We run cleaning contracts in warehouses, shopping centres and hospitals, and cannot staff the night shifts. We want an autonomous ride-on floor scrubber dryer: an operator drives a route once, then the machine repeats it alone.

1. Volume 800 a year. Build cost at most €9,500 each.
2. It scrubs a 500 mm path at 5 km/h or more, with a choice of at least 25 kg or at least 35 kg on the brush, and picks its water up again, also in turns.
3. It takes our stock 500 mm disc brush: steel clutch plate 112 mm across, with a 50.4 mm centre hole and three 13.4 mm holes on an 86 mm circle.
4. At least 65 L of clean water, and room for the same amount of dirty water.
5. Four hours of driverless work at the light brush load. It charges from our external 24 V chargers, which have two-pole 50 A plugs.
6. It carries a 120 kg rider and climbs 5 % ramps fully laden with the brush raised.
7. It passes a 900 mm doorway and turns round in a 2.0 m aisle. Length at most 1,750 mm, height 1,600 mm, mass 450 kg with batteries but without water or rider.
8. It withstands 500 N against the nose, 300 N against either side near the floor, and a 300 N rearward pull on the steering wheel as the rider climbs on.
9. People beside or behind it can stop it by hand. It will be assessed to IEC 60335-2-117.
10. Indoor use, 5 to 40 °C, with wet floors and detergent. Cleaners empty and rinse the tanks and reach the batteries without tools.
11. We are a sheet-metal and assembly shop. No single mould may cost more than €50,000, and our edge-rounding tumbler takes nothing longer than 300 mm.

# The design

**What has to move, turn and stop**

I start with the laden mass. An empty machine of about 385 kg, a 120 kg rider and 75 kg of water make 580 kg. Rolling resistance at 2 % is 114 N. A 5 % ramp adds 285 N, so the drive must push 400 N.

The 2.0 m aisle decides the running gear. Two driven rear wheels with front castors would turn on the spot, but they need two motors and two controllers, and a rider's steering wheel could act on them only through electronics. I choose one front wheel that both drives and steers, and two free rear wheels. If it steers through 90° each way, the machine pivots about the middle of its rear axle. The nose then sweeps 1.33 m, and the widest point on the other side lies 0.43 m out: 1.76 m in all.

The bought motor wheel gives 45 N·m on a 100 mm radius, which is 450 N, at 6 km/h. Its spring brake gives 6 N·m × 20 = 120 N·m, or 1,200 N, against the 285 N that the ramp needs.

**Where the water and the lead go**

Two tanks side by side would keep the machine low. But as 65 kg of water moves from one to the other, about 0.3 m across, the centre of mass shifts sideways by 65 × 0.3 / 570 = 34 mm, which a three-wheeler can ill afford. I stack them: clean water below, around a central battery bay, and dirty water above, under the seat. The upper tank tips 70° to the side on hinges once it is drained, and the batteries lie open.

Lithium cells would save mass, but they cost more and the mass limit doesn't call for them. Four 6 V, 225 Ah lead-acid blocks weigh 121 kg and hold 5.4 kWh.

Injection moulds for bodies of this size cost more than €50,000. So both tanks, lid, console and shroud are rotomoulded polyethylene, all but the shroud with brass inserts moulded in. The material moves: mould scatter of 0.5 % and 0.45 % growth in 30 K make 5 mm over 520 mm. The lower tank's bolts therefore clamp on sleeves that slide at least 5 mm each way in slots, and one hinge of each pair floats.

A two-part mould can't tie the upper tank's floor to its top. A blocked hose may pull some 10 kPa, an estimate still to be tested. On a floor of about 0.58 m² that is 5.8 kN. The wall is 8 mm thick, and twelve 25 mm polyethylene posts are welded through it. If they took everything, each would bear about 480 N. The longest would buckle at about 570 N with hinged ends, taking 800 MPa for the stiffness, so they rely on their welded ends for a real margin.

**The frame**

This is our own trade: an 8 mm S235 deck with 6 mm rails, a 3 mm folded column and 10 mm axle plates, laser-cut, welded and powder-coated. Deck, rails, rear band, front guard and others are too long for the tumbler, so their cut edges are brushed round.

The front guard hangs on two 30 mm posts. With 500 N at one corner of its foot, 196 mm below the deck, the nearer post takes up to 500 × 495 / 428 = 578 N. That is 113 N·m, or 43 MPa of mild steel's 235, and it pulls the post's M10 bolt with about 8 kN, where even class 4.6 bears 14 kN. How the 8 mm deck takes it, 12 mm from its edge, isn't worked out yet. A side guard is 6 mm plate. 300 N at its lower edge gives 61.5 N·m at its bolts and 145 MPa between the holes, under the 235 MPa yield.

**Steering that a hand and a motor share**

Steer-by-wire would shorten the train, but a fault would leave the rider without steering. I keep a mechanical line: hand wheel, universal joint, 20 mm shaft, then chain sprockets of 13 and 38 teeth to the kingpin. A planetary gearmotor drives the same shaft through 22 and 44 teeth.

With half the laden mass on the front wheel (2.85 kN), friction of 0.7 and a mean arm of 19 mm, turning the tyre at rest takes 38 N·m. The motor's 12 N·m × 2 × 2.92, less 8 % loss, gives 64 N·m. The kingpin runs in a 6207 below and a 6205 above. Two screw heads end the lock.

A 300 N pull at the steering wheel's rim plane, 130 mm above the upper bush, puts about 113 MPa into the 15 mm C45 shaft there, and some 120 MPa at its pin hole, or 240 MPa with a notch factor of 2; C45 yields at 340 MPa. The 4 mm column top, which holds the shaft's tube, sees some 55 N·m and has to be tested.

**A brush that finds the floor**

The stock brush hangs on an aluminium hub. Three magnets hold its steel plate, and three 13 mm screw heads drive it through the 13.4 mm holes, so it comes off without tools.

An actuator pressing rigidly would overload the brush at every bump. Instead the head hangs on two forked arms and rests on the floor by its own 24.5 kg. Further stroke lifts the actuator's upper pin, by up to 45 mm in slots, against two springs, 5 N/mm together with 9 N of preload. 5 mm gives 28 kg and 30 mm gives 41 kg. Lifting the head, with some 10 kg of squeegee hanging on it, takes 340 N of the actuator's 800 N.

At 41 kg, with friction of 0.3 and a mean bristle radius of 187 mm, the brush needs 23 N·m. The gearmotor is rated at 24 N·m, which is close: more friction would call for a stronger one.

**Catching water in a tight turn**

A straight squeegee behind the rear wheels would miss the brush's track when the machine pivots about its axle. I wrap a curved one round the brush, on a carrier that swings 15° each way about the brush's axis. The frame is sand-cast aluminium with two natural-rubber blades. Castors set its height, and rollers lead it along a wall on its right. Its knobs sit in slots open to the rear, so a snagged squeegee pulls off.

Its own actuator lifts it for reversing. For an allowed 10 kg that takes about 330 N at the lowest point, where the leverage is worst, of 400 N. A stretch hose leads to the upper tank, where a 460 W fan in the lid draws the air. A ball float shuts the fan's intake if the water rises too far.

**Power, stops and cables**

The three main motors take 1,960 W, or 82 A at 24 V, behind a 150 A fuse and a contactor. One stop button sits on the console and one on the lid toward the rear. Each opens two channels: the contactor's coil and the controllers' enable inputs. Either one stops the drives and lets the brake close. The charging plug breaks the coil's feed, so nothing drives while it charges.

The main harness is clamped under the deck. It reaches the lid through a duct in the upper tank, with loops at both hinges. A navigation computer in the column guides the machine by two lidars and six cameras; repeating a taught route is to be tested.

**Building and servicing it**

Frame first, then rear wheels, drive unit, electronics and steering. The lower tank drops on before the scrub head comes in from below. Console, sensors and shroud follow, then batteries, upper tank, lid and front guard. In service, the lid opens 90° and the upper tank 70°, both on locking stays. A hose drains the upper tank, and a quarter-turn cock the lower one.

**Check against the brief**

1. Cost: not costed. Lead-acid batteries, rotomoulding and the welded sheet frame serve it, but it must be priced at 800 a year before release.
2. Path 500 mm, 6 km/h, 28 and 41 kg: met by calculation. The brush's torque at 41 kg, 23 of 24 N·m on an assumed friction, and pickup in turns: to be tested.
3. Stock brush: met, with a 50 mm spigot and 13 mm heads in its 50.4 and 13.4 mm holes.
4. Dirty water 75 L at the full switch, clean water an estimated 86 L to the brim: met. A brim-full load can stop the machine early.
5. 24 V charging, through a plug behind a 50 A fuse: met. Four hours at a mean 1.1 kW takes 4.4 of 5.4 kWh, but at that current such lead-acid blocks are empty after about 3.5 to 4 hours. Emptying them beyond 80 % wears them out early, which leaves 2.8 to 3.2 hours: missed. With all motors at their ratings I expect 1.7 hours. Before delivery, the blocks must give way to ones that deliver 1,100 / 24 = 46 A for all four hours from 80 % of their charge: 46 × 4 / 0.8 = 230 Ah at that rate. They will cost and weigh more and stand taller, so the bay's headroom and the machine's mass, ramp thrust and tipping angle have to be worked out again. The model still has the four 225 Ah blocks.
6. Rider: the four seat posts bear 0.6 MPa at 1,200 N, but they stand over the battery bay, which the upper tank's floor must span: to be tested. Ramp: 450 N against 400 N, or 406 N with the lower tank brim-full, at an assumed 2 % rolling resistance; at 3 % it would need more than the motor's rated torque, and heavier batteries add to it: not shown. Rolling resistance must be measured, and the motor wheel then chosen to suit. Grip and braking on wet floors: to be tested.
7. Width 775 mm with the squeegee swung out, aisle 1.76 m, length 1,575 mm, height 1,397 mm, mass 385 kg: met with the present blocks. Those that replace them may add up to 65 kg.
8. Front guard's posts, side guards and steering shaft: met by calculation. The deck at the front posts: to be worked out before the first frame. The column top under the steering wheel, and the squeegee where it stands out at the side: to be tested.
9. Two stop buttons, the lid's 0.36 m from the tail: met. The standard: to be tested.
10. Access without tools: met, as lid, filler, drains and tipping tank open by hand. 5 to 40 °C: the slots cover the growth; the tank posts' stiffness when hot and the batteries' capacity when cold are to be worked out. Wet and detergent life: to be tested.
11. Our limits: the tumbler's is met by brushing. Mould prices: not costed; quotes must come before any order.

Weak spots still open: with its right-hand rollers on a wall, the machine leaves 110 mm unscrubbed, and on the left, where the side guard touches first, about 160 mm, which the buyer has yet to judge. The squeegee's tip plates stand up to 4 mm proud of their small rollers at the outer corner and must be trimmed back. The rear band's cut ends pass about 1 mm from the tyres, closer than a welded frame can hold, so they must be cut shorter, which the first frame must prove.

The gravest: with a rider it should tip at about 16° sideways, an estimate to be tested, so it must slow down for tight turns. The traction controller therefore caps the speed by the steering angle, which the steering controller sends it. Tipping tests have to set the limits before any release, even for trial rides. Tight turns take longer.

design.py (build123d, millimetres) builds the pieces and their assembly, and ends with product, the parts list, where each made piece names the folder of its shop programs. Its other words: bodies: what moves as one, the first standing still; joins: how the copies of a body hold; joints: a tree, each at 0 in the pose drawn; stops: copies that meet at the end of a range; loops: pins that close a linkage; couples: gears, screws, belts and cables; rolls: how it runs on the floor; springs: their two ends; cables: drawn only; order: each copy with the way it comes from, and how far; show: about six seconds of the product at work; along: threaded on before the wire is fixed; in_place: wound, tied or threaded where it sits; carries: the load of its use; yearly: how many are made in a year; spec: the ratings, loads, sizes and flows of such a product; drives: what moves each axis; tools: tool points with their payload. Part 1 of 7:

FILE: design.py
"""Ride-on autonomous scrubber dryer: 500 mm disc brush, 24 V, steered and driven front wheel.
The nose is at y = 0, the tail at y = 1575, and +x is the driver's left."""
import functools
import math

from build123d import *


# ---------------------------------------------------------------- sizes: tanks, lid, console and shroud
# Outlines are corners (u, v, radius); walls are corners (inset, height, radius) from the foot up.
TANK_WALL, RECOVERY_WALL, SHELL_WALL, COVER_WALL = 6, 8, 4, 2.5  # the recovery tank bears the vacuum and the seat
COVER_ROUND = COVER_WALL / 2  # in the inside corners of fascia and hood; outside, one wall more
DECK_TOP, FLOOR_Z, SOLUTION_TOP, RECOVERY_FOOT, RECOVERY_TOP, LID_FOOT = 266, 428, 560, 572, 1074, 1086
STERN_CORNER, STERN_BOW = 195, 500

SOLUTION_HALF, SOLUTION_FRONT, SOLUTION_BACK = 312, 392, 1552
SOLUTION_BOWS = [(276, SOLUTION_FRONT, 30), (296, 640, 200), (SOLUTION_HALF, 740, 200)]
SOLUTION_SIDE = [(8, DECK_TOP, 16), (0, 380, 300), (0, SOLUTION_TOP, 16)]
FOOTWELL_BACK, FOOTWELL_HALF, FOOTWELL_DROP = 608, 252, 58
HEEL_HALF, HEEL_FRONT = 104, 572
BAY_HALF, BAY_FRONT, BAY_BACK, BAY_WAIST, BAY_DRAFT = 196, 660, 1345, 400, 2  # battery bay, narrowest at the mould's parting
LEDGE_Z, LEDGE_FRONT, LEDGE_END = 486, 1392, -38
FILL_X, FILL_Y, FILL_Z, FILL_RISE, FILL_BORE = -150, 1516, 594, 40, 70
FILL_BOSS, FILL_FRONT = [(-66, -64, 54), (66, -64, 54), (66, 76, 26), (-66, 76, 26)], 1442
SIGHT_AT, SIGHT_GROOVE, SIGHT_PORTS = (-262, 1444), 24, (296, 530)

RECOVERY_HALF, RECOVERY_BACK = 316, 1560
RECOVERY_BOWS = [(300, 400, 100), (RECOVERY_HALF, 1020, 3000)]
RECOVERY_SIDE = [(3, RECOVERY_FOOT, 16), (0, 612, 200), (9, 704, 22), (0, 730, 22), (1, 860, 900), (34, RECOVERY_TOP, 16)]
RECOVERY_FACE = [(0, 598, 1500), (256, 616, 30), (340, 735, 0)]
SEAT_Z, SEAT_BACK, SEAT_HALF, SEAT_DROP = 864, 982, 264, 66
GUTTER_HALF, GUTTER_DEPTH, GUTTER_BACK = 19, 12, 650
POCKET = [(46, 896, 40), (76, 932, 40), (78, 1034, 30)]
POCKET_FLOOR, CHANNEL_HALF, CHANNEL_FLOOR = 1492, 34, 1504
NOTCH_X, NOTCH_Y, NOTCH_TOP = -60, 1424, 696
MOUTH = (-125, 125, 1030, 1390, 50)  # opening under the lid
TANK_POST_D = 25  # twelve welded posts tie the floor to top and seat, where a mould of two halves can form no kiss-offs
LID_POSTS_AT, SEAT_POSTS_AT = [(156, 1110), (156, 1240), (140, 1394)], [(110, 730), (110, 860)]  # round the mouth, and under the seat
BACK_POSTS = [(0, 1007), (-136, 1007)]  # with the cable duct, they hang the floor's middle from the wall behind the seat

LID_HALF, LID_FRONT, LID_BACK, LID_SHOULDER = 282, 990, 1478, 1210
LID_SIDE = [(-4, 1066, 0), (21, 1174, 16), (60, LID_SHOULDER, 16)]
HUMP_PLAN, HUMP_SIDE, HUMP_TOP, HUMP_SLOPE = [(157, 900, 50), (157, 1490, 50), (0, 1516, 600)], [(0, 1040, 0), (38, 1330, 0)], 1273, 5.8
PLATE_Y, PLATE_Z, PLATE_SLOPE = 1217, 1246, 4.2
PLATE_DISH, PLATE_OPENING = [(98, -180, 34), (112, 200, 34)], (-54, 54, -140, 135, 20)
KNUCKLE_X, KNUCKLE_R, KNUCKLE_TOP = 136, 30, 1166
BACKREST, BACKREST_RISE = (-204, 204, 1104, 1184, 30), 3
MUFFLER, MUFFLER_DEEP = (180, 246, 1218, 1306, 18), 72  # a pocket in the underside, which the fan blows into sideways

CONSOLE_FOOT, CONSOLE_TAPER, DASH_Y, DASH_Z, DASH_SLOPE = 1058, 10, 187, 1195, 16
CONSOLE_PLAN = [(86, 226, 10), (111, 148, 40), (111, 104, 13), (263, 154, 20), (276, 198, 40), (252, 422, 26), (60, 396, 200)]
BROW_AT, BROW_NORMAL = (225, 148, 1159), (0.28, -0.8, 0.53)
WELL_HALF, WELL_FRONT, WELL_BACK, WELL_DEPTH = 80, 268, 372, 42
REBATE_HALF, REBATE_BACK, REBATE_TOP = 186, 170, 1136
HOLE_SAW, CONSOLE_CUTS = 90, [(30, 282), (30, 316)]  # the opening for steering tube and harness

SHROUD_FOOT, SHROUD_TOP, SHROUD_BACK = 195, 1132, 388
SHROUD_NOSE, SHROUD_BOW, SHROUD_CORNER, SHROUD_HALF, SHROUD_FLARE = 34, 620, 115, 266, 2
SHROUD_LEAN = [(24, 100, 0), (0, 330, 200), (0, 835, 900), (82, 1240, 0)]
LINING_Y, LINING_HALF, LINING_LEAN = 96, 230, [(0, 90, 0), (0, 850, 400), (66, 1250, 0)]  # the shroud's inner skin
SHROUD_EDGE = [(340, SHROUD_FOOT, 0), (340, 426, 0), (219, 430, 70), (210, 700, 2000), (186, 1040, 300), (168, SHROUD_TOP, 16), (111, SHROUD_TOP, 13), (111, 918, 50), (76, 872, 40)]
PANEL, PANEL_RISE, PANEL_BEVEL = [(114, 372, 40), (158, 430, 60), (154, 700, 2000), (136, 1200, 20)], 9, 23
SCOOP, SCOOP_DEPTH, SCOOP_BEVEL = [(200, 120, 24), (114, 244, 50)], 6, 16
PLUG_X, PLUG_Z, PLUG_HOLE = 82, 215, 18
BADGE_Z, BADGE_SIZE, BADGE_PEG_X = 717, (176, 70), 60
DISH_SIZE, DISH_DEPTH, DISH_BEVEL = (204, 98), 4, 14  # the hollow round the badge

# ---------------------------------------------------------------- sizes: frame and guards
CLEAR = {3: 3.4, 4: 4.5, 5: 5.5, 6: 6.6, 8: 9, 10: 11}  # ISO 273 medium
PILOT, NECK_HOLE, CLINCH_HOLE = 3.4, 16.5, 8.7  # for 4.2 tapping screws, M16 necks and M6 clinch nuts
MOULD_FLOAT = 5  # polyethylene holds 0.5 % and grows 0.45 % in 30 K: the room for that at fixings up to 520 from where it is located
TANK_CENTRE, TANK_SLEEVE = (0, 960), (8.4, 12, 9.5)  # the deck's slots point at this place; the bolts are tight on sleeves that slide in them, and stand 1.5 out of the deck
LEAF_CLEAR, STAY_CLEAR, EAR_SLOT = 6.2, 7, 7.5  # holes and a slot over moulded-in inserts, whose distances stray by 1 in 28 and by 1.4 in 76
PITCHES = {3: 0.5, 4: 0.7, 5: 0.8, 6: 1, 8: 1.25, 10: 1.5}  # ISO 261 coarse
END_TAP, BAND_TAP, FIN_TAP = 24, 14, 14  # depths of blind threads
DECK_T, RIB_T = 8, 6  # plates that carry M8 threads, and those that only stiffen
LUG, LUG_EYE = (30, 40), 25  # the one lug for ledges, stops and pivots
DECK_UNDER = DECK_TOP - DECK_T
DECK_NOSE, DECK_HALF, DECK_BACK = 102, 304, 1544
DECK_BOWS = [(226, DECK_NOSE, 95), (226, 393, 4), (268, 393, 12), (288, 640, 200), (DECK_HALF, 740, 200)]
RAIL, RAIL_DEPTH = [(160, 130, 0), (180, 360, 11), (250, 470, 11), (250, 1110, 11), (222, 1180, 11), (222, 1440, 0)], 40
AXLE_Y, REAR_R, REAR_W, TRACK = 1325, 125, 86, 550
AXLE_PLATE_X, AXLE_PLATE_T, AXLE_TIE_Y = 209, 10, 1366
BAND_FOOT, BAND_HALF, BAND_BACK, BAND_CORNER, BAND_CUT = 120, 299.5, 1539.5, 186, (21, 46)
COLUMN_HALF, COLUMN_FRONT, COLUMN_BACK, COLUMN_T, COLUMN_TOP = 175, 110, 335, 3, 1054
GUARD = [(82, 7, 850), (281, 42, 145), (281, 340, 0)]
GUARD_FOOT, GUARD_TOP, GUARD_EAR, GUARD_NOTCH = 62, 146, 166, (49, 102)
GUARD_FLOOR, LEDGE_Y = 66, (185, 292)  # top of the guard's shelf; ledges under the floor plate
SKIRT_FOOT, SKIRT_TOP, SKIRT_END, SKIRT_T, STRAP_FOOT = 10, 94, 262, 4, 65
SKIRT_BOLTS, SKIRT_BOLT_Z = (63, 322), 80  # along the guard from its middle
POST_AT, POST_D, POST_EAR, POST_EAR_Z = (214, 322), 30, (32, 170), 152  # the guard's ears: width and top, and their bolts
LOW_LIDAR_Y, LOW_LIDAR_WINDOW = 58, (96, 122)  # over its foot: it scans at 175, between guard and shroud
FENDER_X, FENDER_Y, FLAP_FOOT, FLAP_TOP, FLAP_LONG = 328, (1095, 1185), 15, 80, 150

# ---------------------------------------------------------------- sizes: steering
KING_Y, DRIVE_R, FORK_Z, FORK_T = 310, 100, 206, 10
KING_BEARING_Z, BEARING_SEAT, LOWER_SEAT, KING_PLAY = (232, 297), 51.98, 71.98, 0.2  # a 6207 in 72 N7 under a 6205 in 52 N7
HOUSING_D, HOUSING_FOOT, HOUSING_FLANGE = 68, 88, 128
MAGNET_HOLDER, SENSOR_GAP = (10, 10, 8), 1.5  # across flats, height and thread length of the holder that lifts the magnet off the steel
SHAFT_Y, SHAFT_D, SHAFT_FOOT, HELM_SHAFT_D = 190, 20, 269, 15
CHAIN_PITCH, CHAIN_LINKS, CHAIN_Z, KING_TEETH, SHAFT_TEETH = 9.525, 52, 336, 38, 13  # ISO 606 06B-1
MODULE, GEAR_TEETH, PINION_TEETH, GEAR_Z, GEAR_FACE, GEAR_HUB = 2, 44, 22, 394, 16, 14
MOTOR_X = MODULE * (GEAR_TEETH + PINION_TEETH) / 2
SHELF_TOP, SHELF_T = 425, 5
LOCK, LOCK_R = 90, 75  # steering lock, and the radius of its stops
CASE_HALF, CASE_FRONT, CASE_BACK, CASE_BEVEL, CASE_T = 94, 131, 379, 16, 1.5  # guard round chain and gears
WAY_D, SHELF_WAY_D, TOP_WAY_D = 60, 56, 36  # holes for the harness
HELM_ALONG, HELM_ABOVE, HELM_D, HELM_GRIP, HELM_DISH = 132, 84, 290, 25, 38
SPOKE_ANGLES, SPOKE_T, CORE_D = (90, 189, 351), 5, 10
SPOKE_PLAN = [(12, -11, 0), (36, -19, 10), (74, -12, 120), (140, -12, 0)]  # one edge: it flares toward the hub
CAP_GROOVE = 39, -28, -25.3  # in the hub, for the cap's bead
TUBE_D, TUBE_BORE, TUBE_LONG = 25, 17, 140  # the bore is reamed H7 for its bushes after welding
YOKE_REACH, YOKE_BORE, YOKE_PIN = 36, 18, 27  # DIN 808 joint

# ---------------------------------------------------------------- sizes: scrub head and squeegee, drawn raised
RAISED, SWING = 40, 15
HEAD_STROKE, HEAD_FLOAT = 100, 45  # 40 of the stroke reach the floor, 30 make up for wear and 30 stretch the springs
JACK_STROKE, JACK_FLOAT, BLADE_FLEX = (-9, 16), 24, 4  # the squeegee goes from 28 down to 44 up
BRUSH_X, BRUSH_Y, BRUSH_D, BRUSH_TOP = -66, 865, 500, 98
DECK_COVER = [(0, 119, 0), (236, 119, 12), (261, 98, 12), (261, 77, 0)]
SWING_Z, SWING_D, CARRIER_Z, CARRIER_T, HEAD_PLATE_Z = 120, 120, 127, 6, 136  # 1 mm of end play for the coated carrier
LUG_HALF, ARM_FRONT, ARM_BACK, ARM_RISE = 112, (545, 178), (800, 165), 50
RAM_Y, RAM_FOOT, RAM_TOP, EYE_W, ROD_EYE_W, CHEEK_LONG = 694, 175, 435, 36, 24, 66
BOBBIN_D, BOBBIN_RIM, BOBBIN_LONG, BOBBIN_GAP, HOOK_GROOVE = 16, 22, 16, 0.3, (13.5, 17, 21)  # they carry the clevis pins in slots and holes
SPRING_WIRE, SPRING_D, SPRING_COILS, SPRING_FREE, ANCHOR_DROP = 2.4, 18, 30, 130, 120  # 2.5 N/mm each; free length inside the hooks; the anchors under the float pin
POST_HALF, LINK_FRONT, LINK_BACK, LINK_RISE, JACK_TOP, JACK_FOOT = 42, (985, 165), (1141, 157), 40, (985, 232), (1165, 157)
PIVOT_D, BUSH_D, BUSH_GAP = 10, 12, 1.5  # ISO 7379 shoulder screws in flanged polymer bushes
LINK_T, LINK_HIGH, LINK_WEB, TIE_EYE_W = 6, 24, (34, 70), 9  # the lower link bears 1 kN from the side; two turnbuckles over it set the pitch
BOW_R, BOW_INNER, BOW_SHIFT, BOW_SPAN, BOW_FOOT, BOW_TOP, BOW_PORT = 312, 290, 16, 102, 70, 92, 28
BLADE_T, BLADE_TAIL, BLADE_FLARE, BRACKET_T = 4, 12, (40, 55), 5
CASTER_AT, ROLLER_AT, ROLLER_D, SMALL_ROLLER_D = (296, -137), (321, -62), 78, 44
TIP_RISE, TIP_BOSS_D, CASTOR_STEM = 10, 16, 60  # the castors are set 5 up or down by two nuts on their stems
HOSE_D, HOSE_Y, HOSE_CUFF = 38, 1312, (46, 50, 35)  # 38 mm stretch hose; its cuffs: outside, length, and how far they are pushed on

# ---------------------------------------------------------------- sizes: sensors, controls and fittings
CARRIER_Y, FASCIA_TOP, FASCIA_LEAN, FASCIA_CROWN = 135, 1140, 10.4, 700
FASCIA = [(109, FASCIA_TOP, 5), (-109, FASCIA_TOP, 5), (-109, 919, 48), (-75, 874, 38), (75, 874, 38), (109, 919, 48)]
CAMERA_FLOOR, CAMERA_Z, EYE_Z, FIN_SCREW_X = 108, 1056, 1122, 35
EYE_SCREW_AT, EYE_SCREW_Y, FASCIA_SEAM_Z = (18, 1115), 91, 995
FIN_DEPTH, FIN_HALF, FIN_PITCH, FIN_COUNT, FIN_FRAME, FIN_WINDOW = 28, 82, 13.6, 6, (80, 84), (60, 64)
HOOD_FOOT, SNOUT_PLAN, SNOUT_BROW = 1144, [(25, 0, 20), (62, 300, 20)], 1182
HOOD_PLAN = [(109, 60, 5), (109, 148, 40), (85, 224, 8)]
HOOD_SIDE = [(91, 1134, 0), (230, 1134, 0), (230, 1182.7, 0), (140, 1208.5, 8)]
SNOUT_SIDE = [(58, 1134, 0), (150, 1134, 0), (146, 1223, 6), (93, 1228, 8), (61, 1186, 8)]
SIDE_COVER, SIDE_COVER_AT = (104, 128, 38), (232, 924)
POD_PANEL, PANEL_T = [(116, -10, 8), (261, 17, 8), (242, 224, 14), (95, 205, 10)], 2
POD_SCREWS, POD_TURN = [(124, 0), (252, 24), (234, 214), (104, 198)], 7
SCREEN_AT, SCREEN, SCREEN_WINDOW = (181, 114), (108, 168), (95, 152)
GASKET_T, GASKET_GAP, GASKET_SPACER = 2, 1.4, 7  # foam under the three panels, squeezed by 30 % down to its spacers
KEYPAD_AT, KEY_SWITCH_AT, STOP_AT, ROCKER_AT = (-180, 140), (-141, 30), (-204, 42), (-118, 168)
KEYS = [(-10, -42, 26, 26), (22, -5, 21, 21), (-42, -3, 21, 21), (-10, 27, 21, 21), (-10, 52, 42, 15), (42, -32, 18, 18)]
KEY_LIGHTS, BEEPER_AT = [(x, y) for x in (-16, -4) for y in (-13, -5, 3)], (-44, 50)
KEYPAD = [(-56, -58, 4), (54, -58, 4), (54, 8, 4), (28, 20, 4), (28, 62, 4), (-56, 62, 16)]
KEYPAD_POSTS, KEYPAD_GAP, KEYPAD_PLUG, KEY_SWITCH_H = [(-46, -48), (24, -50), (-44, 24), (20, 34)], 8, (14, -28), 5.25  # a quarter over the 5 mm tact switches
SWITCH_PLATE = [(74, -163, 14), (90, 146, 16), (0, 168, 200)]
SWITCH_SCREWS, BEACON_AT, LID_STOP_AT, START_AT, BUTTON_HOLE = [(63, -151), (71, -10), (77, 131)], -113, -4, 108, 22.3
HEIGHT, LAMP_HOLE, REAR_LAMP_AT = 1397, 19, (180, 1318)
MOUNT_PLATE, MOUNT_T, EAR_T = [(-135, 470, 8), (135, 470, 8), (135, 1030, 8), (30, 1030, 8), (30, 950, 8), (-135, 950, 8)], 8, 4.5  # electronics plate
DRIVE_BOX, STEER_BOX, COMPUTER = (-52, 545, 140, 110, 42), (80, 545, 80, 110, 37), (0, 705, 220, 150, 55)  # x, z, wide, high, deep
BRUSH_BOX, BREAKER_BOX = (98, 870, 70, 100, 37), (83, 985, 90, 44, 30)
BREAKER_PITCH, BREAKER_NECK = 26, 11  # the reset buttons stand out of the column's back, toward the driver
ROOF_SPAN, ROOF_Z, ROOF_REACH, ROOF_T = (-130, 58), 932, 42, 1.5  # keeps drips off the control board
BOARD_AT, BOARD, BOARD_GAP = (-35, 870), (180, 110), 4
PLUGS = {name: (u, v) for v, row in ((-43, {"supply": -72, "lid": -52, "lid stop": -31, "horn": -17, "level": -4, "valve": 9, "squeegee": 22, "head": 40, "main coil": 65}),
                                     (43, {"computer": -68, "keypad": -48, "direction": -33, "stop": -19, "key": 10, "right lamp": 27, "left lamp": 42, "enable": 64})) for name, u in row.items()}  # on the control board
BATTERY, BATTERY_Y, TRAY_T, TRAY_H = (181, 262, 248), 1005, 3, 36  # BCI group GC2
STOP_Y, STOP_HALF, STOP_T, CHOCKS_AT = 731, 180, 4, (150, 1279)  # a plate ahead of the tray and two lugs behind it
STRAP_X, STRAP_REACH, STRAP_W, STRAP_T = 192, 170, 25, 1.5  # the straps pass through the deck, and lie between the vent caps
TRAY_Z = DECK_TOP + 0.06  # the formed floor is a little thicker than drawn
CONTACTOR_AT, FUSE_AT, CHARGE_FUSE_AT = (-68, 692), (-168, 692), (-120, 692)
HARNESS_AT, OUTLET_AT, DUMP_AT, DUCT_AT = (120, 694), (190, 470), (0, 1490), (KNUCKLE_X, 1020)
FEED_BORE, DUMP_BORE, BOSS_LONG = 10, 20, 16  # the cocks before the strainer and under the tail
LID_LOOP, LID_CLAMP_AT = (228, 1172, 110), (186, 1180)  # the harness's service loop in the lid: outer x, height, inner x; its clamp
MASTER_AT, MASTER = (-156, 446), (52, 52, 12, 64)  # battery master switch: its screws on the bay's front wall; wide, deep, and from and to above them
CHARGE_AT, CLAMP_DROP = (-104, 514), 22  # charging plug on the bay's front wall; cables under the deck
TRUNK_X, TRUNK_Z, TRUNK_FRONT, TRUNK_BACK, TRUNK_D, LOOM_D = 128, 238, 256, 700, 34, 16  # the main harness from column to bay, and the bores of the clamps
FORK_TAB_AT, TAB_HALF = (-66, 82), 12  # carries the wheel loom's clamp
TILT_X, TILT_Y, LID_HINGE_X, LEAF_LONG, LEAF_REACH, LEAF_SCREW = 318, (765, 1215), 206, 44, 54, 42
LEAF_T, HINGE_GAPS = 5, (0.3, MOULD_FLOAT + 1)  # of each pair, one hinge locates; the other floats on a pin that is clipped in its fixed leaf
LID_STAY_X, LID_STAY_Y, LID_STAY_W = -240, (1096, 1326), 10  # it lies in the gap under the lid
STAY_X, STAY_Y, STAY_W, STAY_PLATE_T = (24, 176), 1334, 16, 4  # the tank's stay
FAN_Y, FAN_PLATE_D, FAN_CUTS = 1140, 196, (33, 8)  # the opening is a ring of hole-saw cuts
HORN_CUT, HORN_LOBE = (50, 62), 66  # one more cut lets the fan's outlet in
EXHAUST, COOLING = (40, 36, 92, 1262, 46), (32, 92, 72, -205, 38)  # the fan's spigots: diameter, height and end; where their hoses leave the lid, and its holes
FAN_SEAL_T, FAN_GAP, FAN_PLATE_T, SPIGOT_GRIP, HOSE_WALL = 5, 3.4, 3, 20, 4  # the fan's foam seal is squeezed by 32 % down to its spacers
BULB_W, BULB_WALL, TRIM_DEPTH = 14, 1.5, 9  # the lid seal's hollow bulb, 14 high when free
FULL_Z, SIGHT_HOLE, PEG_HOLE = 728, 14, 9  # the recovery tank holds 75 L at FULL_Z
DRAIN_AT, DRAIN_Z, DRAIN_Y, DRAIN_D, DRAIN_TOP, CLIP_Z = (246, 1424), 532, 1536, 51, 776, (621, 765)
SEAT_PLAN, SEAT_PAN = [(0, 618, 1400), (242, 634, 44), (242, 1100, 44)], (0, 650, 926)
SEAT_CENTRE, SEAT_SLOT = (0, 775), (9.5, 6)  # the seat base's slots point at this place, and are narrower than the inserts, which bear on it
SEAT_SIDE = [(560, 866, 30), (905, 866, 72), (977, 900, 40), (977, 990, 24), (560, 908, 30)]
FLOOR_T, MAT_T, STUD_D, STUD_PITCH, STUD_H = 5, 3, 30, 59, 1.5
PEDAL_AT, PEDAL_TRAVEL = (-236, 265, 506), 15
INSERTS = {4: (6, 9, 2, 8), 5: (8, 10, 3.8, 8), 6: (10, 10, 2, 9), 8: (12, 13, 2, 12)}  # moulded-in closed-end brass inserts, by thread: outside, length, radius of the end, depth of thread
INSERT_WAIST = 0.5  # the wall grows into it and into their knurl
STANDPIPE_D, PIPE_WALL, DUCT_D, DUCT_BORE = 40, 2.3, 32, 28  # polyethylene pipe
KING_KEY = 7.97, 327, 22, 8.5  # keyway 8 P9 for DIN 6885 A 8 x 7 x 22: width, middle, length, floor
BRUSH_MAGNET, BRUSH_KEY_TOP, GEARBOX_WAY, LEAF_BORE, BACKLASH = (16.1, 5), 12.8, 56, 6.2, 0.15
STANDPIPE_FOOT, STANDPIPE_TOP, STUB_Y, STUB_LONG = 527, 1000, 296, 90
BEND_SPAN, BEND_HEADING, BEND_LEG = 70, 100, 25  # the standpipe's return bend points away from the fan
TANK_OPEN, LID_OPEN = 70, 90  # both end past their centres, on stays that lock


# ---------------------------------------------------------------- sizes: bought parts
HEXAGONS = {5: (8, 3.5), 6: (10, 4), 8: (13, 5.3), 10: (16, 6.4)}  # ISO 4017: across flats, height
CAP_HEADS = {4: (7, 3), 5: (8.5, 4), 6: (10, 5), 8: (13, 6)}  # ISO 4762: head, key
BUTTON_HEADS = {4: (7.6, 2.2, 2.5), 5: (9.5, 2.75, 3), 6: (10.5, 3.3, 4), 8: (14, 4.4, 5)}  # ISO 7380: head, height, key
DRIVE_W, TRACTION_DRUMS = 76, [(150, -128, -100), (160, -100, -40), (140, -40, 40), (150, 40, 104), (138, 104, 124)]
WHEEL_SPACER, GRUB_Z, BRUSH_MOTOR_Z, CLUTCH_D = 32, 29.5, 190, 112
CLEVIS_GRIP, UNION_AT = 84.8, (0, 32, -14)
CASTOR_R, CASTOR_TRAIL, SIGHT_OUT, BEACON_BASE = 17.5, 12, 14, 50
CASTOR_Z = RAISED + BLADE_FLEX + CASTOR_R
DRAIN_HEADING, DRAIN_BEND = 120, 62
CUFF_KNEE, CUFF_LONG, CUFF_LEAN = 54, 176, 5.5  # the cuff leans into its pocket
INTAKE_LONG, CAGE_LONG, BALL_R, SEAT_R = 200, 110, 25, 20  # the ball seats at a level of 850
TERMINALS = [(-62, -98), (62, 98)]  # plus, minus

# ---------------------------------------------------------------- drawing aids
def both_sides(half):
    """A symmetric outline, anticlockwise, from its corners on the plus side."""
    return [*half, *[(-u, v, r) for u, v, r in reversed(half) if u]]


def turns_of(corners, closed):
    """Each corner with the directions before and after it, and the angle between them."""
    points = [Vector(c[0], c[1]) for c in corners]
    for k, point in enumerate(points):
        before, after = point - points[k - 1], points[(k + 1) % len(points)] - point
        if not closed and k in (0, len(points) - 1):
            before = after = after if k == 0 else before
        before, after = before.normalized(), after.normalized()
        left = Vector(-before.Y - after.Y, before.X + after.X).normalized()
        yield point, before, after, left, math.atan2(before.cross(after).Z, before.dot(after)), corners[k][2] if len(corners[k]) > 2 else 0


def parallel(corners, inset, closed=True):
    """The outline that runs inset to the left of this one."""
    moved = []
    for point, _, _, left, turn, radius in turns_of(corners, closed):
        point += left * (inset / math.cos(turn / 2))
        moved.append((point.X, point.Y, max(radius - math.copysign(1, turn) * inset, 0) if radius and abs(turn) > 1e-6 else 0))
    return moved


def run(corners, inset=0.0, closed=True):
    """The lines and arcs of an outline."""
    bends, edges = [], []
    for point, before, after, left, turn, radius in turns_of(parallel(corners, inset, closed), closed):
        reach = radius * math.tan(abs(turn) / 2)
        bends.append((point - before * reach, point + left * math.copysign(radius / math.cos(turn / 2) - radius, turn), point + after * reach, radius))
    for k, (start, middle, end, radius) in enumerate(bends):
        if radius:
            edges.append(Edge.make_three_point_arc(start, middle, end))
        following = bends[(k + 1) % len(bends)][0]
        if (closed or k < len(bends) - 1) and (following - end).length > 1e-4:
            edges.append(Edge.make_line(end, following))
    return edges


def outline(corners, inset=0.0):
    return Face(Wire(run(corners, inset)))


def oblong(u0, u1, v0, v1, radius=0):
    return [(u0, v0, radius), (u1, v0, radius), (u1, v1, radius), (u0, v1, radius)]


def stern(half, back, corner=STERN_CORNER, bow=STERN_BOW):
    """The two corners that give a round tail: a corner radius that runs into a wide bow."""
    angle = math.asin((half - corner) / (bow - corner))
    apex = back + bow / math.cos(angle) - bow
    return [(half, apex - half * math.tan(angle), corner), (0, apex, bow)]


def walled(plan, wall, inset=0.0, at=Plane.XY):
    """A body with a flat foot and top, whose wall runs round the plan."""
    rim = [(-1000, wall[0][1]), *[(-u, v, r) for u, v, r in wall], (-1000, wall[-1][1])]
    profile, faces = run(rim, inset, closed=False)[1:-1], []
    for edge in run(plan):
        start, way = edge @ 0, edge % 0
        side = Plane(start, x_dir=(way.Y, -way.X, 0), z_dir=-way)
        for part in profile:
            if edge.geom_type == GeomType.LINE:
                faces.append(Face.extrude(side * part, edge @ 1 - start))
            else:
                faces.append(Face.revolve(side * part, math.degrees(edge.length / edge.radius), Axis(edge.arc_center, way.cross(edge % 0.1))))
    faces += [Pos(0, 0, end.Y) * outline(plan, -end.X) for end in (profile[0] @ 0, profile[-1] @ 1)]
    return at * Solid(Shell(faces)).fix()


def prism(corners, low, high, inset=0.0, at=Plane.XY):
    return at * Solid.extrude(Pos(0, 0, low + inset) * outline(corners, inset), (0, 0, high - low - 2 * inset))


def creases(part, least=3, most=180):
    """The edges at which faces meet at an angle."""
    sides = {}
    for face in part.faces():
        for edge in face.edges():
            sides.setdefault(edge, []).append(face)
    return [e for e, f in sides.items() if len(f) == 2 and least < f[0].normal_at(e @ 0.5).get_angle(f[1].normal_at(e @ 0.5)) < most]


def leaning(origin, slope):
    """A plane through origin that falls toward the tail."""
    return Plane(origin, x_dir=(1, 0, 0), z_dir=(0, math.sin(math.radians(slope)), math.cos(math.radians(slope))))


def spot(point, normal=(0, 0, 1)):
    return Plane(point, z_dir=normal).location


def on(plane, points, height=0.0, under=False):
    """Places on a plane that face along its normal, or against it."""
    return [plane.location * Location((u, v, height), (180 * under, 0, 0)) for u, v in points]


def pairs(*points):
    return [(side * u, v) for u, v in points for side in (1, -1)]


def polar(radius, angle, centre=(0, 0)):
    return centre[0] + radius * math.cos(math.radians(angle)), centre[1] + radius * math.sin(math.radians(angle))


def ring(radius, count, first=0, centre=(0, 0)):
    return [polar(radius, first + 360 * k / count, centre) for k in range(count)]


def arc_of(radius, span, centre=(0, 0), tail=0):
    """Corners of an arc that reaches span degrees to each side of +v, with a straight tail at both ends."""
    ends = [polar(tail, 90 + way * (span + 90), polar(radius, 90 + way * span, centre)) for way in (-1, 1)]
    inner = [(*polar(radius / math.cos(math.radians(span / 2)), 90 + way * span / 2, centre), radius) for way in (-1, 1)]
    return [(*ends[0], 0), *inner, (*ends[1], 0)]


def channel(half, depth, t, radius):
    """The middle line of a U that is 2 x half wide outside, with its back on v = 0."""
    return [(-half + t / 2, depth, 0), (-half + t / 2, t / 2, radius + t / 2), (half - t / 2, t / 2, radius + t / 2), (half - t / 2, depth, 0)]


def block(u0, u1, v0, v1, low, high, radius=0, mode=Mode.ADD, at=Plane.XY):
    add(prism(oblong(u0, u1, v0, v1, radius), low, high, at=at), mode=mode)


def rod(start, end, d, mode=Mode.ADD):
    way = Vector(end) - Vector(start)
    with Locations(spot(start, way)):
        Cylinder(d / 2, way.length, align=(Align.CENTER, Align.CENTER, Align.MIN), mode=mode)


def disc(d, low, high, at=(0, 0), mode=Mode.ADD):
    rod((*at, low), (*at, high), d, mode)


def drill(places, d, depth, above=0.0):
    with Locations(*[place * Pos(0, 0, (above - depth) / 2) for place in places]):
        Cylinder(d / 2, depth + above, mode=Mode.SUBTRACT)


def cored(places, d, depth):
    """Screw holes that are moulded with draft."""
    with Locations(*[place * Rot(180, 0, 0) for place in places]):
        Cone(d / 2, d / 2 - depth / 100, depth, align=(Align.CENTER, Align.CENTER, Align.MIN), mode=Mode.SUBTRACT)


def punch(points, d):
    with Locations(*points):
        Circle(d / 2, mode=Mode.SUBTRACT)


def hexagon(across, low, high, mode=Mode.ADD):
    add(prism(ring(across / math.sqrt(3), 6), low, high), mode=mode)


def spun(section, mode=Mode.ADD):
    """Revolves corners (radius, height) about z."""
    revolve(FRONT * outline(section), Axis.Z, mode=mode)


def strip(middle, t, low, high, at=Plane.XY):
    """Sheet of thickness t, bent along its middle line."""
    add(prism([*parallel(middle, -t / 2, False), *parallel(middle, t / 2, False)[::-1]], low, high, at=at))


def stepped(steps, bores=(), lead=0.5):
    """The half section of a turned piece: (diameter, from, to) outside and inside, with lead-in chamfers."""
    def side(rows, way):
        points = []
        for k, (d, low, high) in enumerate(rows):
            r, edge = d / 2, [d and (not 0 <= n < len(rows) or (d - rows[n][0]) * way > 2 * lead) for n in (k - 1, k + 1)]
            points += [(r - way * lead, low), (r, low + lead)] if edge[0] else [(r, low)]
            points += [(r, high - lead), (r - way * lead, high)] if edge[1] else [(r, high)]
        return points
    return side(steps, 1) + side(bores or [(0, steps[0][1], steps[-1][2])], -1)[::-1]


# ---------------------------------------------------------------- planes
TOP = Plane.XY
FRONT = Plane.XZ  # u = x, v = z, height toward the nose
SIDE = Plane.YZ  # u = y, v = z, height toward the left
DASH = leaning((0, DASH_Y, DASH_Z), DASH_SLOPE)
PLATE = leaning((0, PLATE_Y, PLATE_Z), PLATE_SLOPE)
PANELS, LID_PANEL = DASH.offset(GASKET_GAP), PLATE.offset(GASKET_GAP)
FILL = leaning((FILL_X, FILL_Y, FILL_Z), 90 - FILL_RISE)
HELM = leaning(DASH.from_local_coords((0, HELM_ALONG, HELM_ABOVE)), DASH_SLOPE)
MOUNT = FRONT.offset(COLUMN_T - COLUMN_BACK)
HEAD = Plane((BRUSH_X, BRUSH_Y, 0))
KEYPAD_PLACE = Location((*KEYPAD_AT, 0), (0, 0, -POD_TURN))
SCREEN_PLACE = Location((*SCREEN_AT, 0), (0, 0, POD_TURN))

# ---------------------------------------------------------------- hole patterns, and the places that follow from them
BRUSH = (BRUSH_X, BRUSH_Y)
WALL_IN = COLUMN_HALF - COLUMN_T
FLOOR_LEVEL = -HELM_ABOVE - WELL_DEPTH  # of the console's well, along the hand wheel's axis
CROSS_LEVEL = (SHAFT_Y - HELM.origin.Y) / HELM.z_dir.Y  # of the universal joint
CROSS_Z = HELM.from_local_coords((0, 0, CROSS_LEVEL)).Z
TILT_Z, LID_HINGE_Z = (SOLUTION_TOP + RECOVERY_FOOT) / 2, (RECOVERY_TOP + LID_FOOT) / 2
TIP_TOP = BOW_TOP + BRACKET_T
TIP_UNDER, ROLLER_Z = BOW_TOP + TIP_RISE, TIP_TOP + TIP_RISE
RAM_X, ANCHOR_Z = BRUSH_X + LUG_HALF - DECK_T - ROD_EYE_W / 2, RAM_TOP - ANCHOR_DROP
SPRING_FITTED = ANCHOR_DROP + (PIVOT_D + HOOK_GROOVE[0]) / 2  # inside the hooks, which pass under the anchor and over the bobbin's groove
BADGE_Y = SHROUD_NOSE - PANEL_RISE + DISH_DEPTH
JACK_LONG = math.dist(JACK_TOP, JACK_FOOT)
JACK_ANGLE = math.degrees(math.atan2(JACK_FOOT[0] - JACK_TOP[0], JACK_TOP[1] - JACK_FOOT[1]))


def flanks(half, points, centre=0.0):
    """Places at (y, z) on both sides of the machine, facing outward."""
    return [spot((centre + side * half, y, z), (side, 0, 0)) for side in (1, -1) for y, z in points]


def raised(point, rise):
    return point[0], point[1] + rise


def mirrored(corners):
    return [(-u, *rest) for u, *rest in reversed(corners)]


def on_guard(distance, depth):
    """A place on the front guard, so far round from its middle, depth behind its face."""
    face = Wire(run(GUARD_LINE, 0, False))
    share = 0.5 + distance / face.length
    way = face % share
    return Plane(face @ share + Vector(-way.Y, way.X) * depth + Vector(0, 0, SKIRT_BOLT_Z), x_dir=way, z_dir=(way.Y, -way.X, 0)).location


def round_bow(radius, angles, centre=(0, 0), way=1):
    """Places round the squeegee, at angles from its middle."""
    return [spot((*polar(radius, 90 + a, centre), (BOW_FOOT + BOW_TOP) / 2), (*polar(way, 90 + a), 0)) for a in angles]


HOUSING_HOLES = ring(54, 4, 45)
FORK_HOLES = pairs((88, -32), (88, 32))
UNIT_HOLES = pairs((45, 0))  # UCFL 204
STEER_MOTOR_HOLES = ring(24, 4, 45)
COLUMN_WAYS = pairs((120, 262))
SHELF_SCREWS = [(150, 394), (270, 394)]
CARRIER_SCREWS = [(163, 900), (163, 965)]
CROSSBAR_SCREW = [(128, BADGE_Z)]
CONSOLE_HOLES = pairs((192, 215), (192, 320))
WELL_HOLES = pairs((51, 34))
TANK_BOLTS = pairs((110, 450), (274, 800), (274, 990), (90, 1470))
FLOOR_HOLES = pairs((40, 440), (40, 520))  # close together, so that the tank can grow under the plate
LOCK_HOLES = [(-(LUG[0] + CAP_HEADS[8][0]) / 2, KING_Y + way * LOCK_R) for way in (1, -1)]
CASE_LUGS, TOP_WAYS = pairs((60, DECK_TOP + LUG_EYE)), pairs((47, 262))
CABLE_CLAMPS, LOOM_CLAMPS = [((128, 865), 0)], [((-147.5, 344.4), 19.3), ((-56, 465), 90), ((150, 765), 0)]  # place and heading
TRUNK_CLAMPS = [((TRUNK_X, y), 0) for y in (345, 480, 615)]
GEARBOX_HOLES = ring(46, 4, 45)
STOP_HOLE = (-91, 0)
PEG_HOLES, MAGNET_HOLES = ring(43, 3, 90), ring(42, 3, 30)
NOZZLE_AT = (125, -70)
KNOB_HOLES = [polar(294, 90 + a) for a in (-24, 24)]
TIP_HOLES = [polar(300, a) for a in (-4, 10, 24)]
REAR_BAND_ANGLES, FRONT_BAND_ANGLES, WATER_GAPS = (-86, -52, -14, 14, 52, 86), (-70, -32, 32, 70), (-80, -60, -42, -22, -7, 7, 22, 42, 60, 80)
FENDER_HOLES, FLAP_HOLES = [(285, -25), (285, 25)], [(-55, 66), (55, 66)]
MOUNT_HOLES = pairs((122, 615), (122, 798))
BOARD_HOLES = pairs(*[(BOARD[0] / 2 - 6, way * (BOARD[1] / 2 - 6)) for way in (1, -1)]) + [(-4, 32), (-4, -32)]
EAR_GAP = 7  # from a box to the screws in its ears
BOX_HOLES = [(x, z + way * (high / 2 + EAR_GAP)) for x, z, _, high, _ in (DRIVE_BOX, STEER_BOX, COMPUTER, BRUSH_BOX, BREAKER_BOX) for way in (1, -1)]
RELAY_EARS, FUSE_EARS, CHARGE_HOLES = [(0, -25), (0, 25)], [(-14, -22), (14, 22)], pairs((9.5, 0))
STAY_HOLES = pairs((28, 26), (28, -26))
SEAT_HOLES = pairs((170, 680), (170, 870))
FAN_HOLES, FAN_PLATE_HOLES = ring(56, 3, 90), ring(90, 4, 45)[1:] + [polar(HORN_LOBE - 9, a, HORN_CUT) for a in (0, 125)]
LID_VENTS = [(-60, 1438), (0, 1438), (60, 1438)]  # the motor's cooling air leaves here, far from its inlet
LID_POSTS, SEAT_POSTS = pairs(*LID_POSTS_AT), pairs(*SEAT_POSTS_AT)
BREAKER_HOLES = [(BREAKER_BOX[0] + k * BREAKER_PITCH, BREAKER_BOX[1]) for k in (-1, 0, 1)]
ROOF_HOLES = [(x, ROOF_Z + 10) for x in (-110, 10)]
SIDE_EYES, SIDE_BOSSES = [(0, 36), (0, -20)], [(-36, 44), (36, 44)]
HOOD_BOSSES, LIDAR_HOLES, LIDAR_WAY, LOW_LIDAR_HOLES = pairs((55, 205)), pairs((18, 150)), (0, 180), pairs((30, 0))
PEDAL_HOLES = [(PEDAL_AT[1] - 26, PEDAL_AT[2]), (PEDAL_AT[1] + 26, PEDAL_AT[2])]
BEACON_HOLES = pairs((44, 0))
HORN_AT, STANDPIPE_AT, LEVEL_AT, FULL_AT = (-115, 170), (BRUSH_X, HOSE_Y), (50, 470), (-168, HOSE_Y)
LEAF_HOLES = [(LEAF_SCREW, -14), (LEAF_SCREW, 14)]


def moved(points, by):
    return [(u + by[0], v + by[1]) for u, v in points]


def leaf_place(point, inward, up):
    """A leaf's x runs inward, its y away from what it is screwed to."""
    return Plane(point, x_dir=inward, z_dir=Vector(inward).cross(Vector(0, 0, up))).location


def leaves(axis_points, along, inward):
    """Two hinges: the fixed leaves outside, the moving ones between them."""
    return [[leaf_place(Vector(point) + Vector(along) * way * up * (LEAF_LONG + gap) / 2, inward, up) for way, point, gap in zip((-1, 1), axis_points, HINGE_GAPS)] for up in (1, -1)]


def leaf_seats(places, height):
    return [place * spot((u, height - 6, w), (0, 1, 0)) for place in places for u, w in LEAF_HOLES]


TILT_AXIS = [(TILT_X, y, TILT_Z) for y in TILT_Y]
LID_AXIS = [(side * LID_HINGE_X, SEAT_BACK - 6, LID_HINGE_Z) for side in (-1, 1)]
TILT_FIXED, TILT_MOVING = leaves(TILT_AXIS, (0, 1, 0), (-1, 0, 0))
LID_FIXED, LID_MOVING = leaves(LID_AXIS, (1, 0, 0), (0, 1, 0))
TILT_PINS, LID_PINS = [[spot(Vector(p) + Vector(way) * side * (LEAF_LONG + gap / 2), Vector(way) * side) for side, p, gap in zip((-1, 1), axis, HINGE_GAPS)]
                       for axis, way in ((TILT_AXIS, (0, 1, 0)), (LID_AXIS, (1, 0, 0)))]
LID_STAY_LEAVES = [leaf_place((LID_STAY_X + (LID_STAY_W + LEAF_LONG) / 2, y, LID_HINGE_Z), (0, -1, 0), up) for y, up in zip(LID_STAY_Y, (1, -1))]
LID_STAY_SHUT = LID_STAY_Y[1] - LID_STAY_Y[0]
LID_STAY_TRAVEL = math.dist((LID_STAY_Y[0] - LID_AXIS[0][1], 0), polar(LID_STAY_Y[1] - LID_AXIS[0][1], LID_OPEN)) - LID_STAY_SHUT

BUFFERS = pairs((236, 690), (272, 860), (272, 990), (272, 1120), (250, 1330))
BAY_SLOPE = math.tan(math.radians(BAY_DRAFT))
CHARGE, MASTER_SEAT = [Plane((x, BAY_FRONT - (z - BAY_WAIST) * BAY_SLOPE, z), x_dir=(-1, 0, 0), z_dir=(0, 1, BAY_SLOPE)) for x, z in (CHARGE_AT, MASTER_AT)]
STRAPS_Y = [BATTERY_Y + way * STRAP_REACH for way in (-1, 1)]
STAY_PLATE_AT = (STAY_X[1], STAY_Y + DECK_T / 2)
STAY_FOOT, STAY_HEAD = Vector(STAY_X[0], STAY_Y, DECK_TOP + LUG_EYE), Vector(STAY_X[1], STAY_Y, RECOVERY_FOOT - STAY_PLATE_T - LUG_EYE)
STAY_SHUT = (STAY_HEAD - STAY_FOOT).length
STAY_TRAVEL = ((STAY_HEAD - TILT_AXIS[0]).rotate(Axis.Y, TANK_OPEN) + TILT_AXIS[0] - STAY_FOOT).length - STAY_SHUT
FAN_UNDER = LID_FOOT - FAN_GAP - FAN_PLATE_T
ARM_PIVOTS = [ARM_FRONT, ARM_BACK, raised(ARM_FRONT, ARM_RISE), raised(ARM_BACK, ARM_RISE)]
LINK_PIVOTS = [LINK_FRONT, LINK_BACK, raised(LINK_FRONT, LINK_RISE), raised(LINK_BACK, LINK_RISE)]
SKIRT_ROUND = [way * d for d in SKIRT_BOLTS for way in (1, -1)]
FRONT_LAMPS = [Plane((side * BROW_AT[0], *BROW_AT[1:]), x_dir=(-BROW_NORMAL[1], side * BROW_NORMAL[0], 0), z_dir=(side * BROW_NORMAL[0], *BROW_NORMAL[1:])).location * Pos(0, 10) for side in (1, -1)]
REAR_LAMPS = on(TOP, pairs(REAR_LAMP_AT), LID_SHOULDER)
SIDE_COVERS = [Plane((side * COLUMN_HALF, *SIDE_COVER_AT), x_dir=(0, side, 0), z_dir=(side, 0, 0)).location for side in (1, -1)]
SIGHT_WAY = Vector(*polar(1, 143), 0)
SIGHT_SEATS = [spot(Vector(*SIGHT_AT, z) - SIGHT_WAY * SIGHT_GROOVE, SIGHT_WAY) for z in SIGHT_PORTS]
CLIP_SEATS = [Plane((0, CHANNEL_FLOOR, z), x_dir=(-1, 0, 0), z_dir=(0, 1, 0)).location for z in CLIP_Z]
GUARD_LINE = mirrored(GUARD) + GUARD
GUARD_MIDDLE = parallel(GUARD_LINE, 1.5, False)
SKIRT_HALF_LINE = [*GUARD[:2], (GUARD[2][0], SKIRT_END, 0)]
SKIRT_LINE = parallel(mirrored(SKIRT_HALF_LINE) + SKIRT_HALF_LINE, -SKIRT_T / 2, False)
STRAP_LINE = parallel([(0.5, GUARD[0][1], 0), *SKIRT_HALF_LINE], -SKIRT_T - 1, False)
(_, BAND_BEND, _), (_, BAND_APEX, _) = stern(BAND_HALF, BAND_BACK, BAND_CORNER)
BAND_CENTRE = (BAND_HALF - BAND_CORNER, BAND_BACK - STERN_BOW + math.sqrt((STERN_BOW - BAND_CORNER) ** 2 - (BAND_HALF - BAND_CORNER) ** 2))
BAND_TAIL = polar(-10, 90 + BAND_CUT[0] - 1, polar(BAND_CORNER, BAND_CUT[0] - 1, BAND_CENTRE))
BAND_TURN = 90 - math.degrees(math.atan2(BAND_APEX - BAND_BEND, BAND_HALF)) - BAND_CUT[0] + 1
BAND_KNEE = polar(BAND_CORNER / math.cos(math.radians(BAND_TURN / 2)), BAND_CUT[0] - 1 + BAND_TURN / 2, BAND_CENTRE)
BAND_LINE = both_sides([(*BAND_TAIL, 0), (*BAND_KNEE, BAND_CORNER), (0, BAND_APEX, STERN_BOW - 15)])
COLUMN_LINE = [(u, COLUMN_BACK - v, r) for u, v, r in channel(COLUMN_HALF, COLUMN_BACK - COLUMN_FRONT, COLUMN_T, 27)]
SHELF_LINE = [(u, SHELF_TOP - v, r) for u, v, r in channel(WALL_IN - 0.2, 44, SHELF_T, 5)]
CARRIER_LINE = [(u, CARRIER_Y + v, r) for u, v, r in channel(WALL_IN - 0.2, 40, 3, 3)]
CROSSBAR_HALF_LINE = [(120, LINING_Y + 2, 6), (WALL_IN - 2.2, 113, 6), (WALL_IN - 2.2, 140, 0)]
CROSSBAR_LINE = mirrored(CROSSBAR_HALF_LINE) + CROSSBAR_HALF_LINE
HANGER_LINE = [(u, DECK_UNDER - v, r) for u, v, r in channel(LUG_HALF, 96, DECK_T, 10)]
CASE_LINE = [(u, CASE_BACK - v, r) for u, v, r in channel(CASE_HALF, CASE_BACK - COLUMN_BACK, 3, 6)]
CHAIN_GUARD_HALF = [(CASE_HALF - CASE_BEVEL, CASE_FRONT - CASE_T, 4.5), (CASE_HALF, CASE_FRONT - CASE_T + CASE_BEVEL, 4.5), (CASE_HALF, COLUMN_BACK - COLUMN_T - 5, 0)]
CHAIN_GUARD_LINE = parallel(mirrored(CHAIN_GUARD_HALF) + CHAIN_GUARD_HALF, CASE_T / 2, False)
CHEEK_LINE = parallel([(RAM_X - ROD_EYE_W / 2, RAM_Y - 15, 0), (RAM_X - ROD_EYE_W / 2, RAM_Y - 15 + CHEEK_LONG, 6), (RAM_X + ROD_EYE_W / 2, RAM_Y - 15 + CHEEK_LONG, 0)], RIB_T / 2, False)
FENDER_LINE = parallel([(268, DECK_UNDER, 0), (FENDER_X + RIB_T, DECK_UNDER, 14), (FENDER_X + RIB_T, 50, 0)], -RIB_T / 2, False)
ARM_LINE = [(u, v - 31, r) for u, v, r in channel(LUG_HALF + BUSH_GAP + 6, 46, 6, 8)]
LINK_LINE = [(u, v - 27, r) for u, v, r in channel(POST_HALF + BUSH_GAP + LINK_T, 39, LINK_T, 8)]
ROOF_LINE = [(COLUMN_BACK - COLUMN_T - MOUNT_T - out, ROOF_Z + rise, r) for out, rise, r in ((ROOF_T / 2, 17, 0), (ROOF_T / 2, 0, 1.5 * ROOF_T), (ROOF_REACH, -4, 0))]
SPOKE_LINE = [(15, -HELM_DISH, 0), (44, -HELM_DISH, 8), (90, 0, 8), ((HELM_D - HELM_GRIP - CORE_D) / 2 - 0.6, 0, 0)]
INNER_CENTRE = (0, -BOW_SHIFT)
BLADE_KNEE, BLADE_BOW = arc_of(BOW_R + BLADE_T / 2, BOW_SPAN, tail=BLADE_TAIL + 4)[:2]
REAR_BLADE_LINE = both_sides([(*polar(BLADE_FLARE[0], BLADE_FLARE[1] - BOW_SPAN, BLADE_KNEE), 0), (*BLADE_KNEE[:2], 12), BLADE_BOW])
FRONT_BLADE_LINE = arc_of(BOW_INNER - BLADE_T / 2, BOW_SPAN - 2, INNER_CENTRE, BLADE_TAIL)
BAND_HOLES, BOW_PORT_AT = round_bow(BOW_R, REAR_BAND_ANGLES) + round_bow(BOW_INNER, FRONT_BAND_ANGLES, INNER_CENTRE, -1), (0, BOW_R - 19)
REAR_BAND_LINE = arc_of(BOW_R + BLADE_T + 0.75, BOW_SPAN - 4, tail=6)
END_FLAP = (293.3, BOW_R)  # it shuts the room between the blades
BOW_ENDS = [Plane((*polar(sum(END_FLAP) / 2, 90 + way * BOW_SPAN), (BOW_FOOT + BOW_TOP) / 2), x_dir=(*polar(-way, 90 + way * BOW_SPAN), 0), z_dir=(*polar(1, 90 + way * (BOW_SPAN + 90)), 0)).location for way in (-1, 1)]
FRONT_BAND_LINE = arc_of(BOW_INNER - BLADE_T - 0.75, BOW_SPAN - 8, INNER_CENTRE, 4)
ARM_LONG, LINK_LONG = math.dist(ARM_FRONT, ARM_BACK), math.dist(LINK_FRONT, LINK_BACK)
ARM_DROOP, LINK_DROOP = [math.degrees(math.atan2(b[1] - a[1], b[0] - a[0])) for a, b in ((ARM_FRONT, ARM_BACK), (LINK_FRONT, LINK_BACK))]
STUB = Plane((0, STUB_Y, TIP_TOP), x_dir=(1, 0, 0), z_dir=(0, 1, 1))
SHAFT_TOP = round(CROSS_Z - YOKE_BORE - 1)
SHAFT_PINS = (CHAIN_Z - 14, GEAR_Z - GEAR_HUB / 2, CROSS_Z - YOKE_PIN)
HELM_SHAFT, HELM_PINS = (round(CROSS_LEVEL + YOKE_BORE + 1), -18), (CROSS_LEVEL + YOKE_PIN, -70)
PIN_GRIPS, LID_STAY_GRIP = [2 * LEAF_LONG + HINGE_GAPS[0] + 0.2, LEAF_LONG + 0.2], LEAF_LONG + LID_STAY_W
CUFF_NECK = Location((0, 0, CUFF_KNEE), (CUFF_LEAN, 0, 0))
DRAIN_START = polar(26, DRAIN_HEADING, DRAIN_AT)
DRAIN_KNEE = polar((DRAIN_Y - DRAIN_AT[1]) / math.sin(math.radians(DRAIN_HEADING)), DRAIN_HEADING, DRAIN_AT)


def pitch_radius(teeth):
    return CHAIN_PITCH / 2 / math.sin(math.pi / teeth)


CHAIN_SLANT = math.degrees(math.asin((pitch_radius(KING_TEETH) - pitch_radius(SHAFT_TEETH)) / (KING_Y - SHAFT_Y)))
CHAIN_RUN = (KING_Y - SHAFT_Y) * math.cos(math.radians(CHAIN_SLANT)) / CHAIN_PITCH  # links in each straight run

# Turned pieces: (diameter, from, to) outside, then inside.
KINGPIN = [(40, FORK_Z, FORK_Z + FORK_T), (50, FORK_Z + FORK_T, 226), (43, 226, KING_BEARING_Z[0]), (35, KING_BEARING_Z[0], 250), (32, 250, KING_BEARING_Z[1]), (25, KING_BEARING_Z[1], 340), (13, 340, 344), (16, 344, 368)], []  # the nut clamps sprocket and upper inner ring on the 32 mm shoulder
HOUSING = ([(HOUSING_FOOT, 230, 248), (HOUSING_FLANGE, 248, DECK_UNDER), (HOUSING_D, DECK_UNDER, 312)],
           [(LOWER_SEAT, 230, KING_BEARING_Z[0] + 17), (62, KING_BEARING_Z[0] + 17, 252), (45, 252, KING_BEARING_Z[1] - KING_PLAY), (BEARING_SEAT, KING_BEARING_Z[1] - KING_PLAY, 312)])
BOBBIN = [(BOBBIN_D, 0, DECK_T), (BOBBIN_RIM, DECK_T, DECK_T + BOBBIN_LONG)], [(PIVOT_D + 0.1, 0, DECK_T + BOBBIN_LONG)]
STUB_AXLE = [(25, 0, AXLE_PLATE_T), (32, AXLE_PLATE_T, 35), (25, 35, 96.5)], []
POST = [(POST_D, GUARD_FLOOR, DECK_UNDER)], []
HELM_HUB = [(40, FLOOR_LEVEL + 4, -16)], [(HELM_SHAFT_D + 0.05, FLOOR_LEVEL + 4, -16)]
SWING_HUB = [(160, SWING_Z, CARRIER_Z - 2), (SWING_D, CARRIER_Z - 2, HEAD_PLATE_Z)], [(GEARBOX_WAY, SWING_Z, HEAD_PLATE_Z)]
SWING_BUSH = [(160, 0, 2), (SWING_D + 5.7, 2, 4.9)], [(SWING_D + 0.2, 0, 4.9)]  # it floats between hub and carrier
BRUSH_HUB = [(50, 84, BRUSH_TOP), (108, BRUSH_TOP, 108), (44, 108, 130)], [(26, 84, 94), (20, 94, 130)]
ROLLER = [(22, 0, 5), (ROLLER_D, 5, 22.5)], [(PIVOT_D + 0.2, 0, 15.4), (24, 15.4, 22.5)]
SMALL_ROLLER = [(SMALL_ROLLER_D, 0, 25.4)], [(16.2, 0, 25.4)]
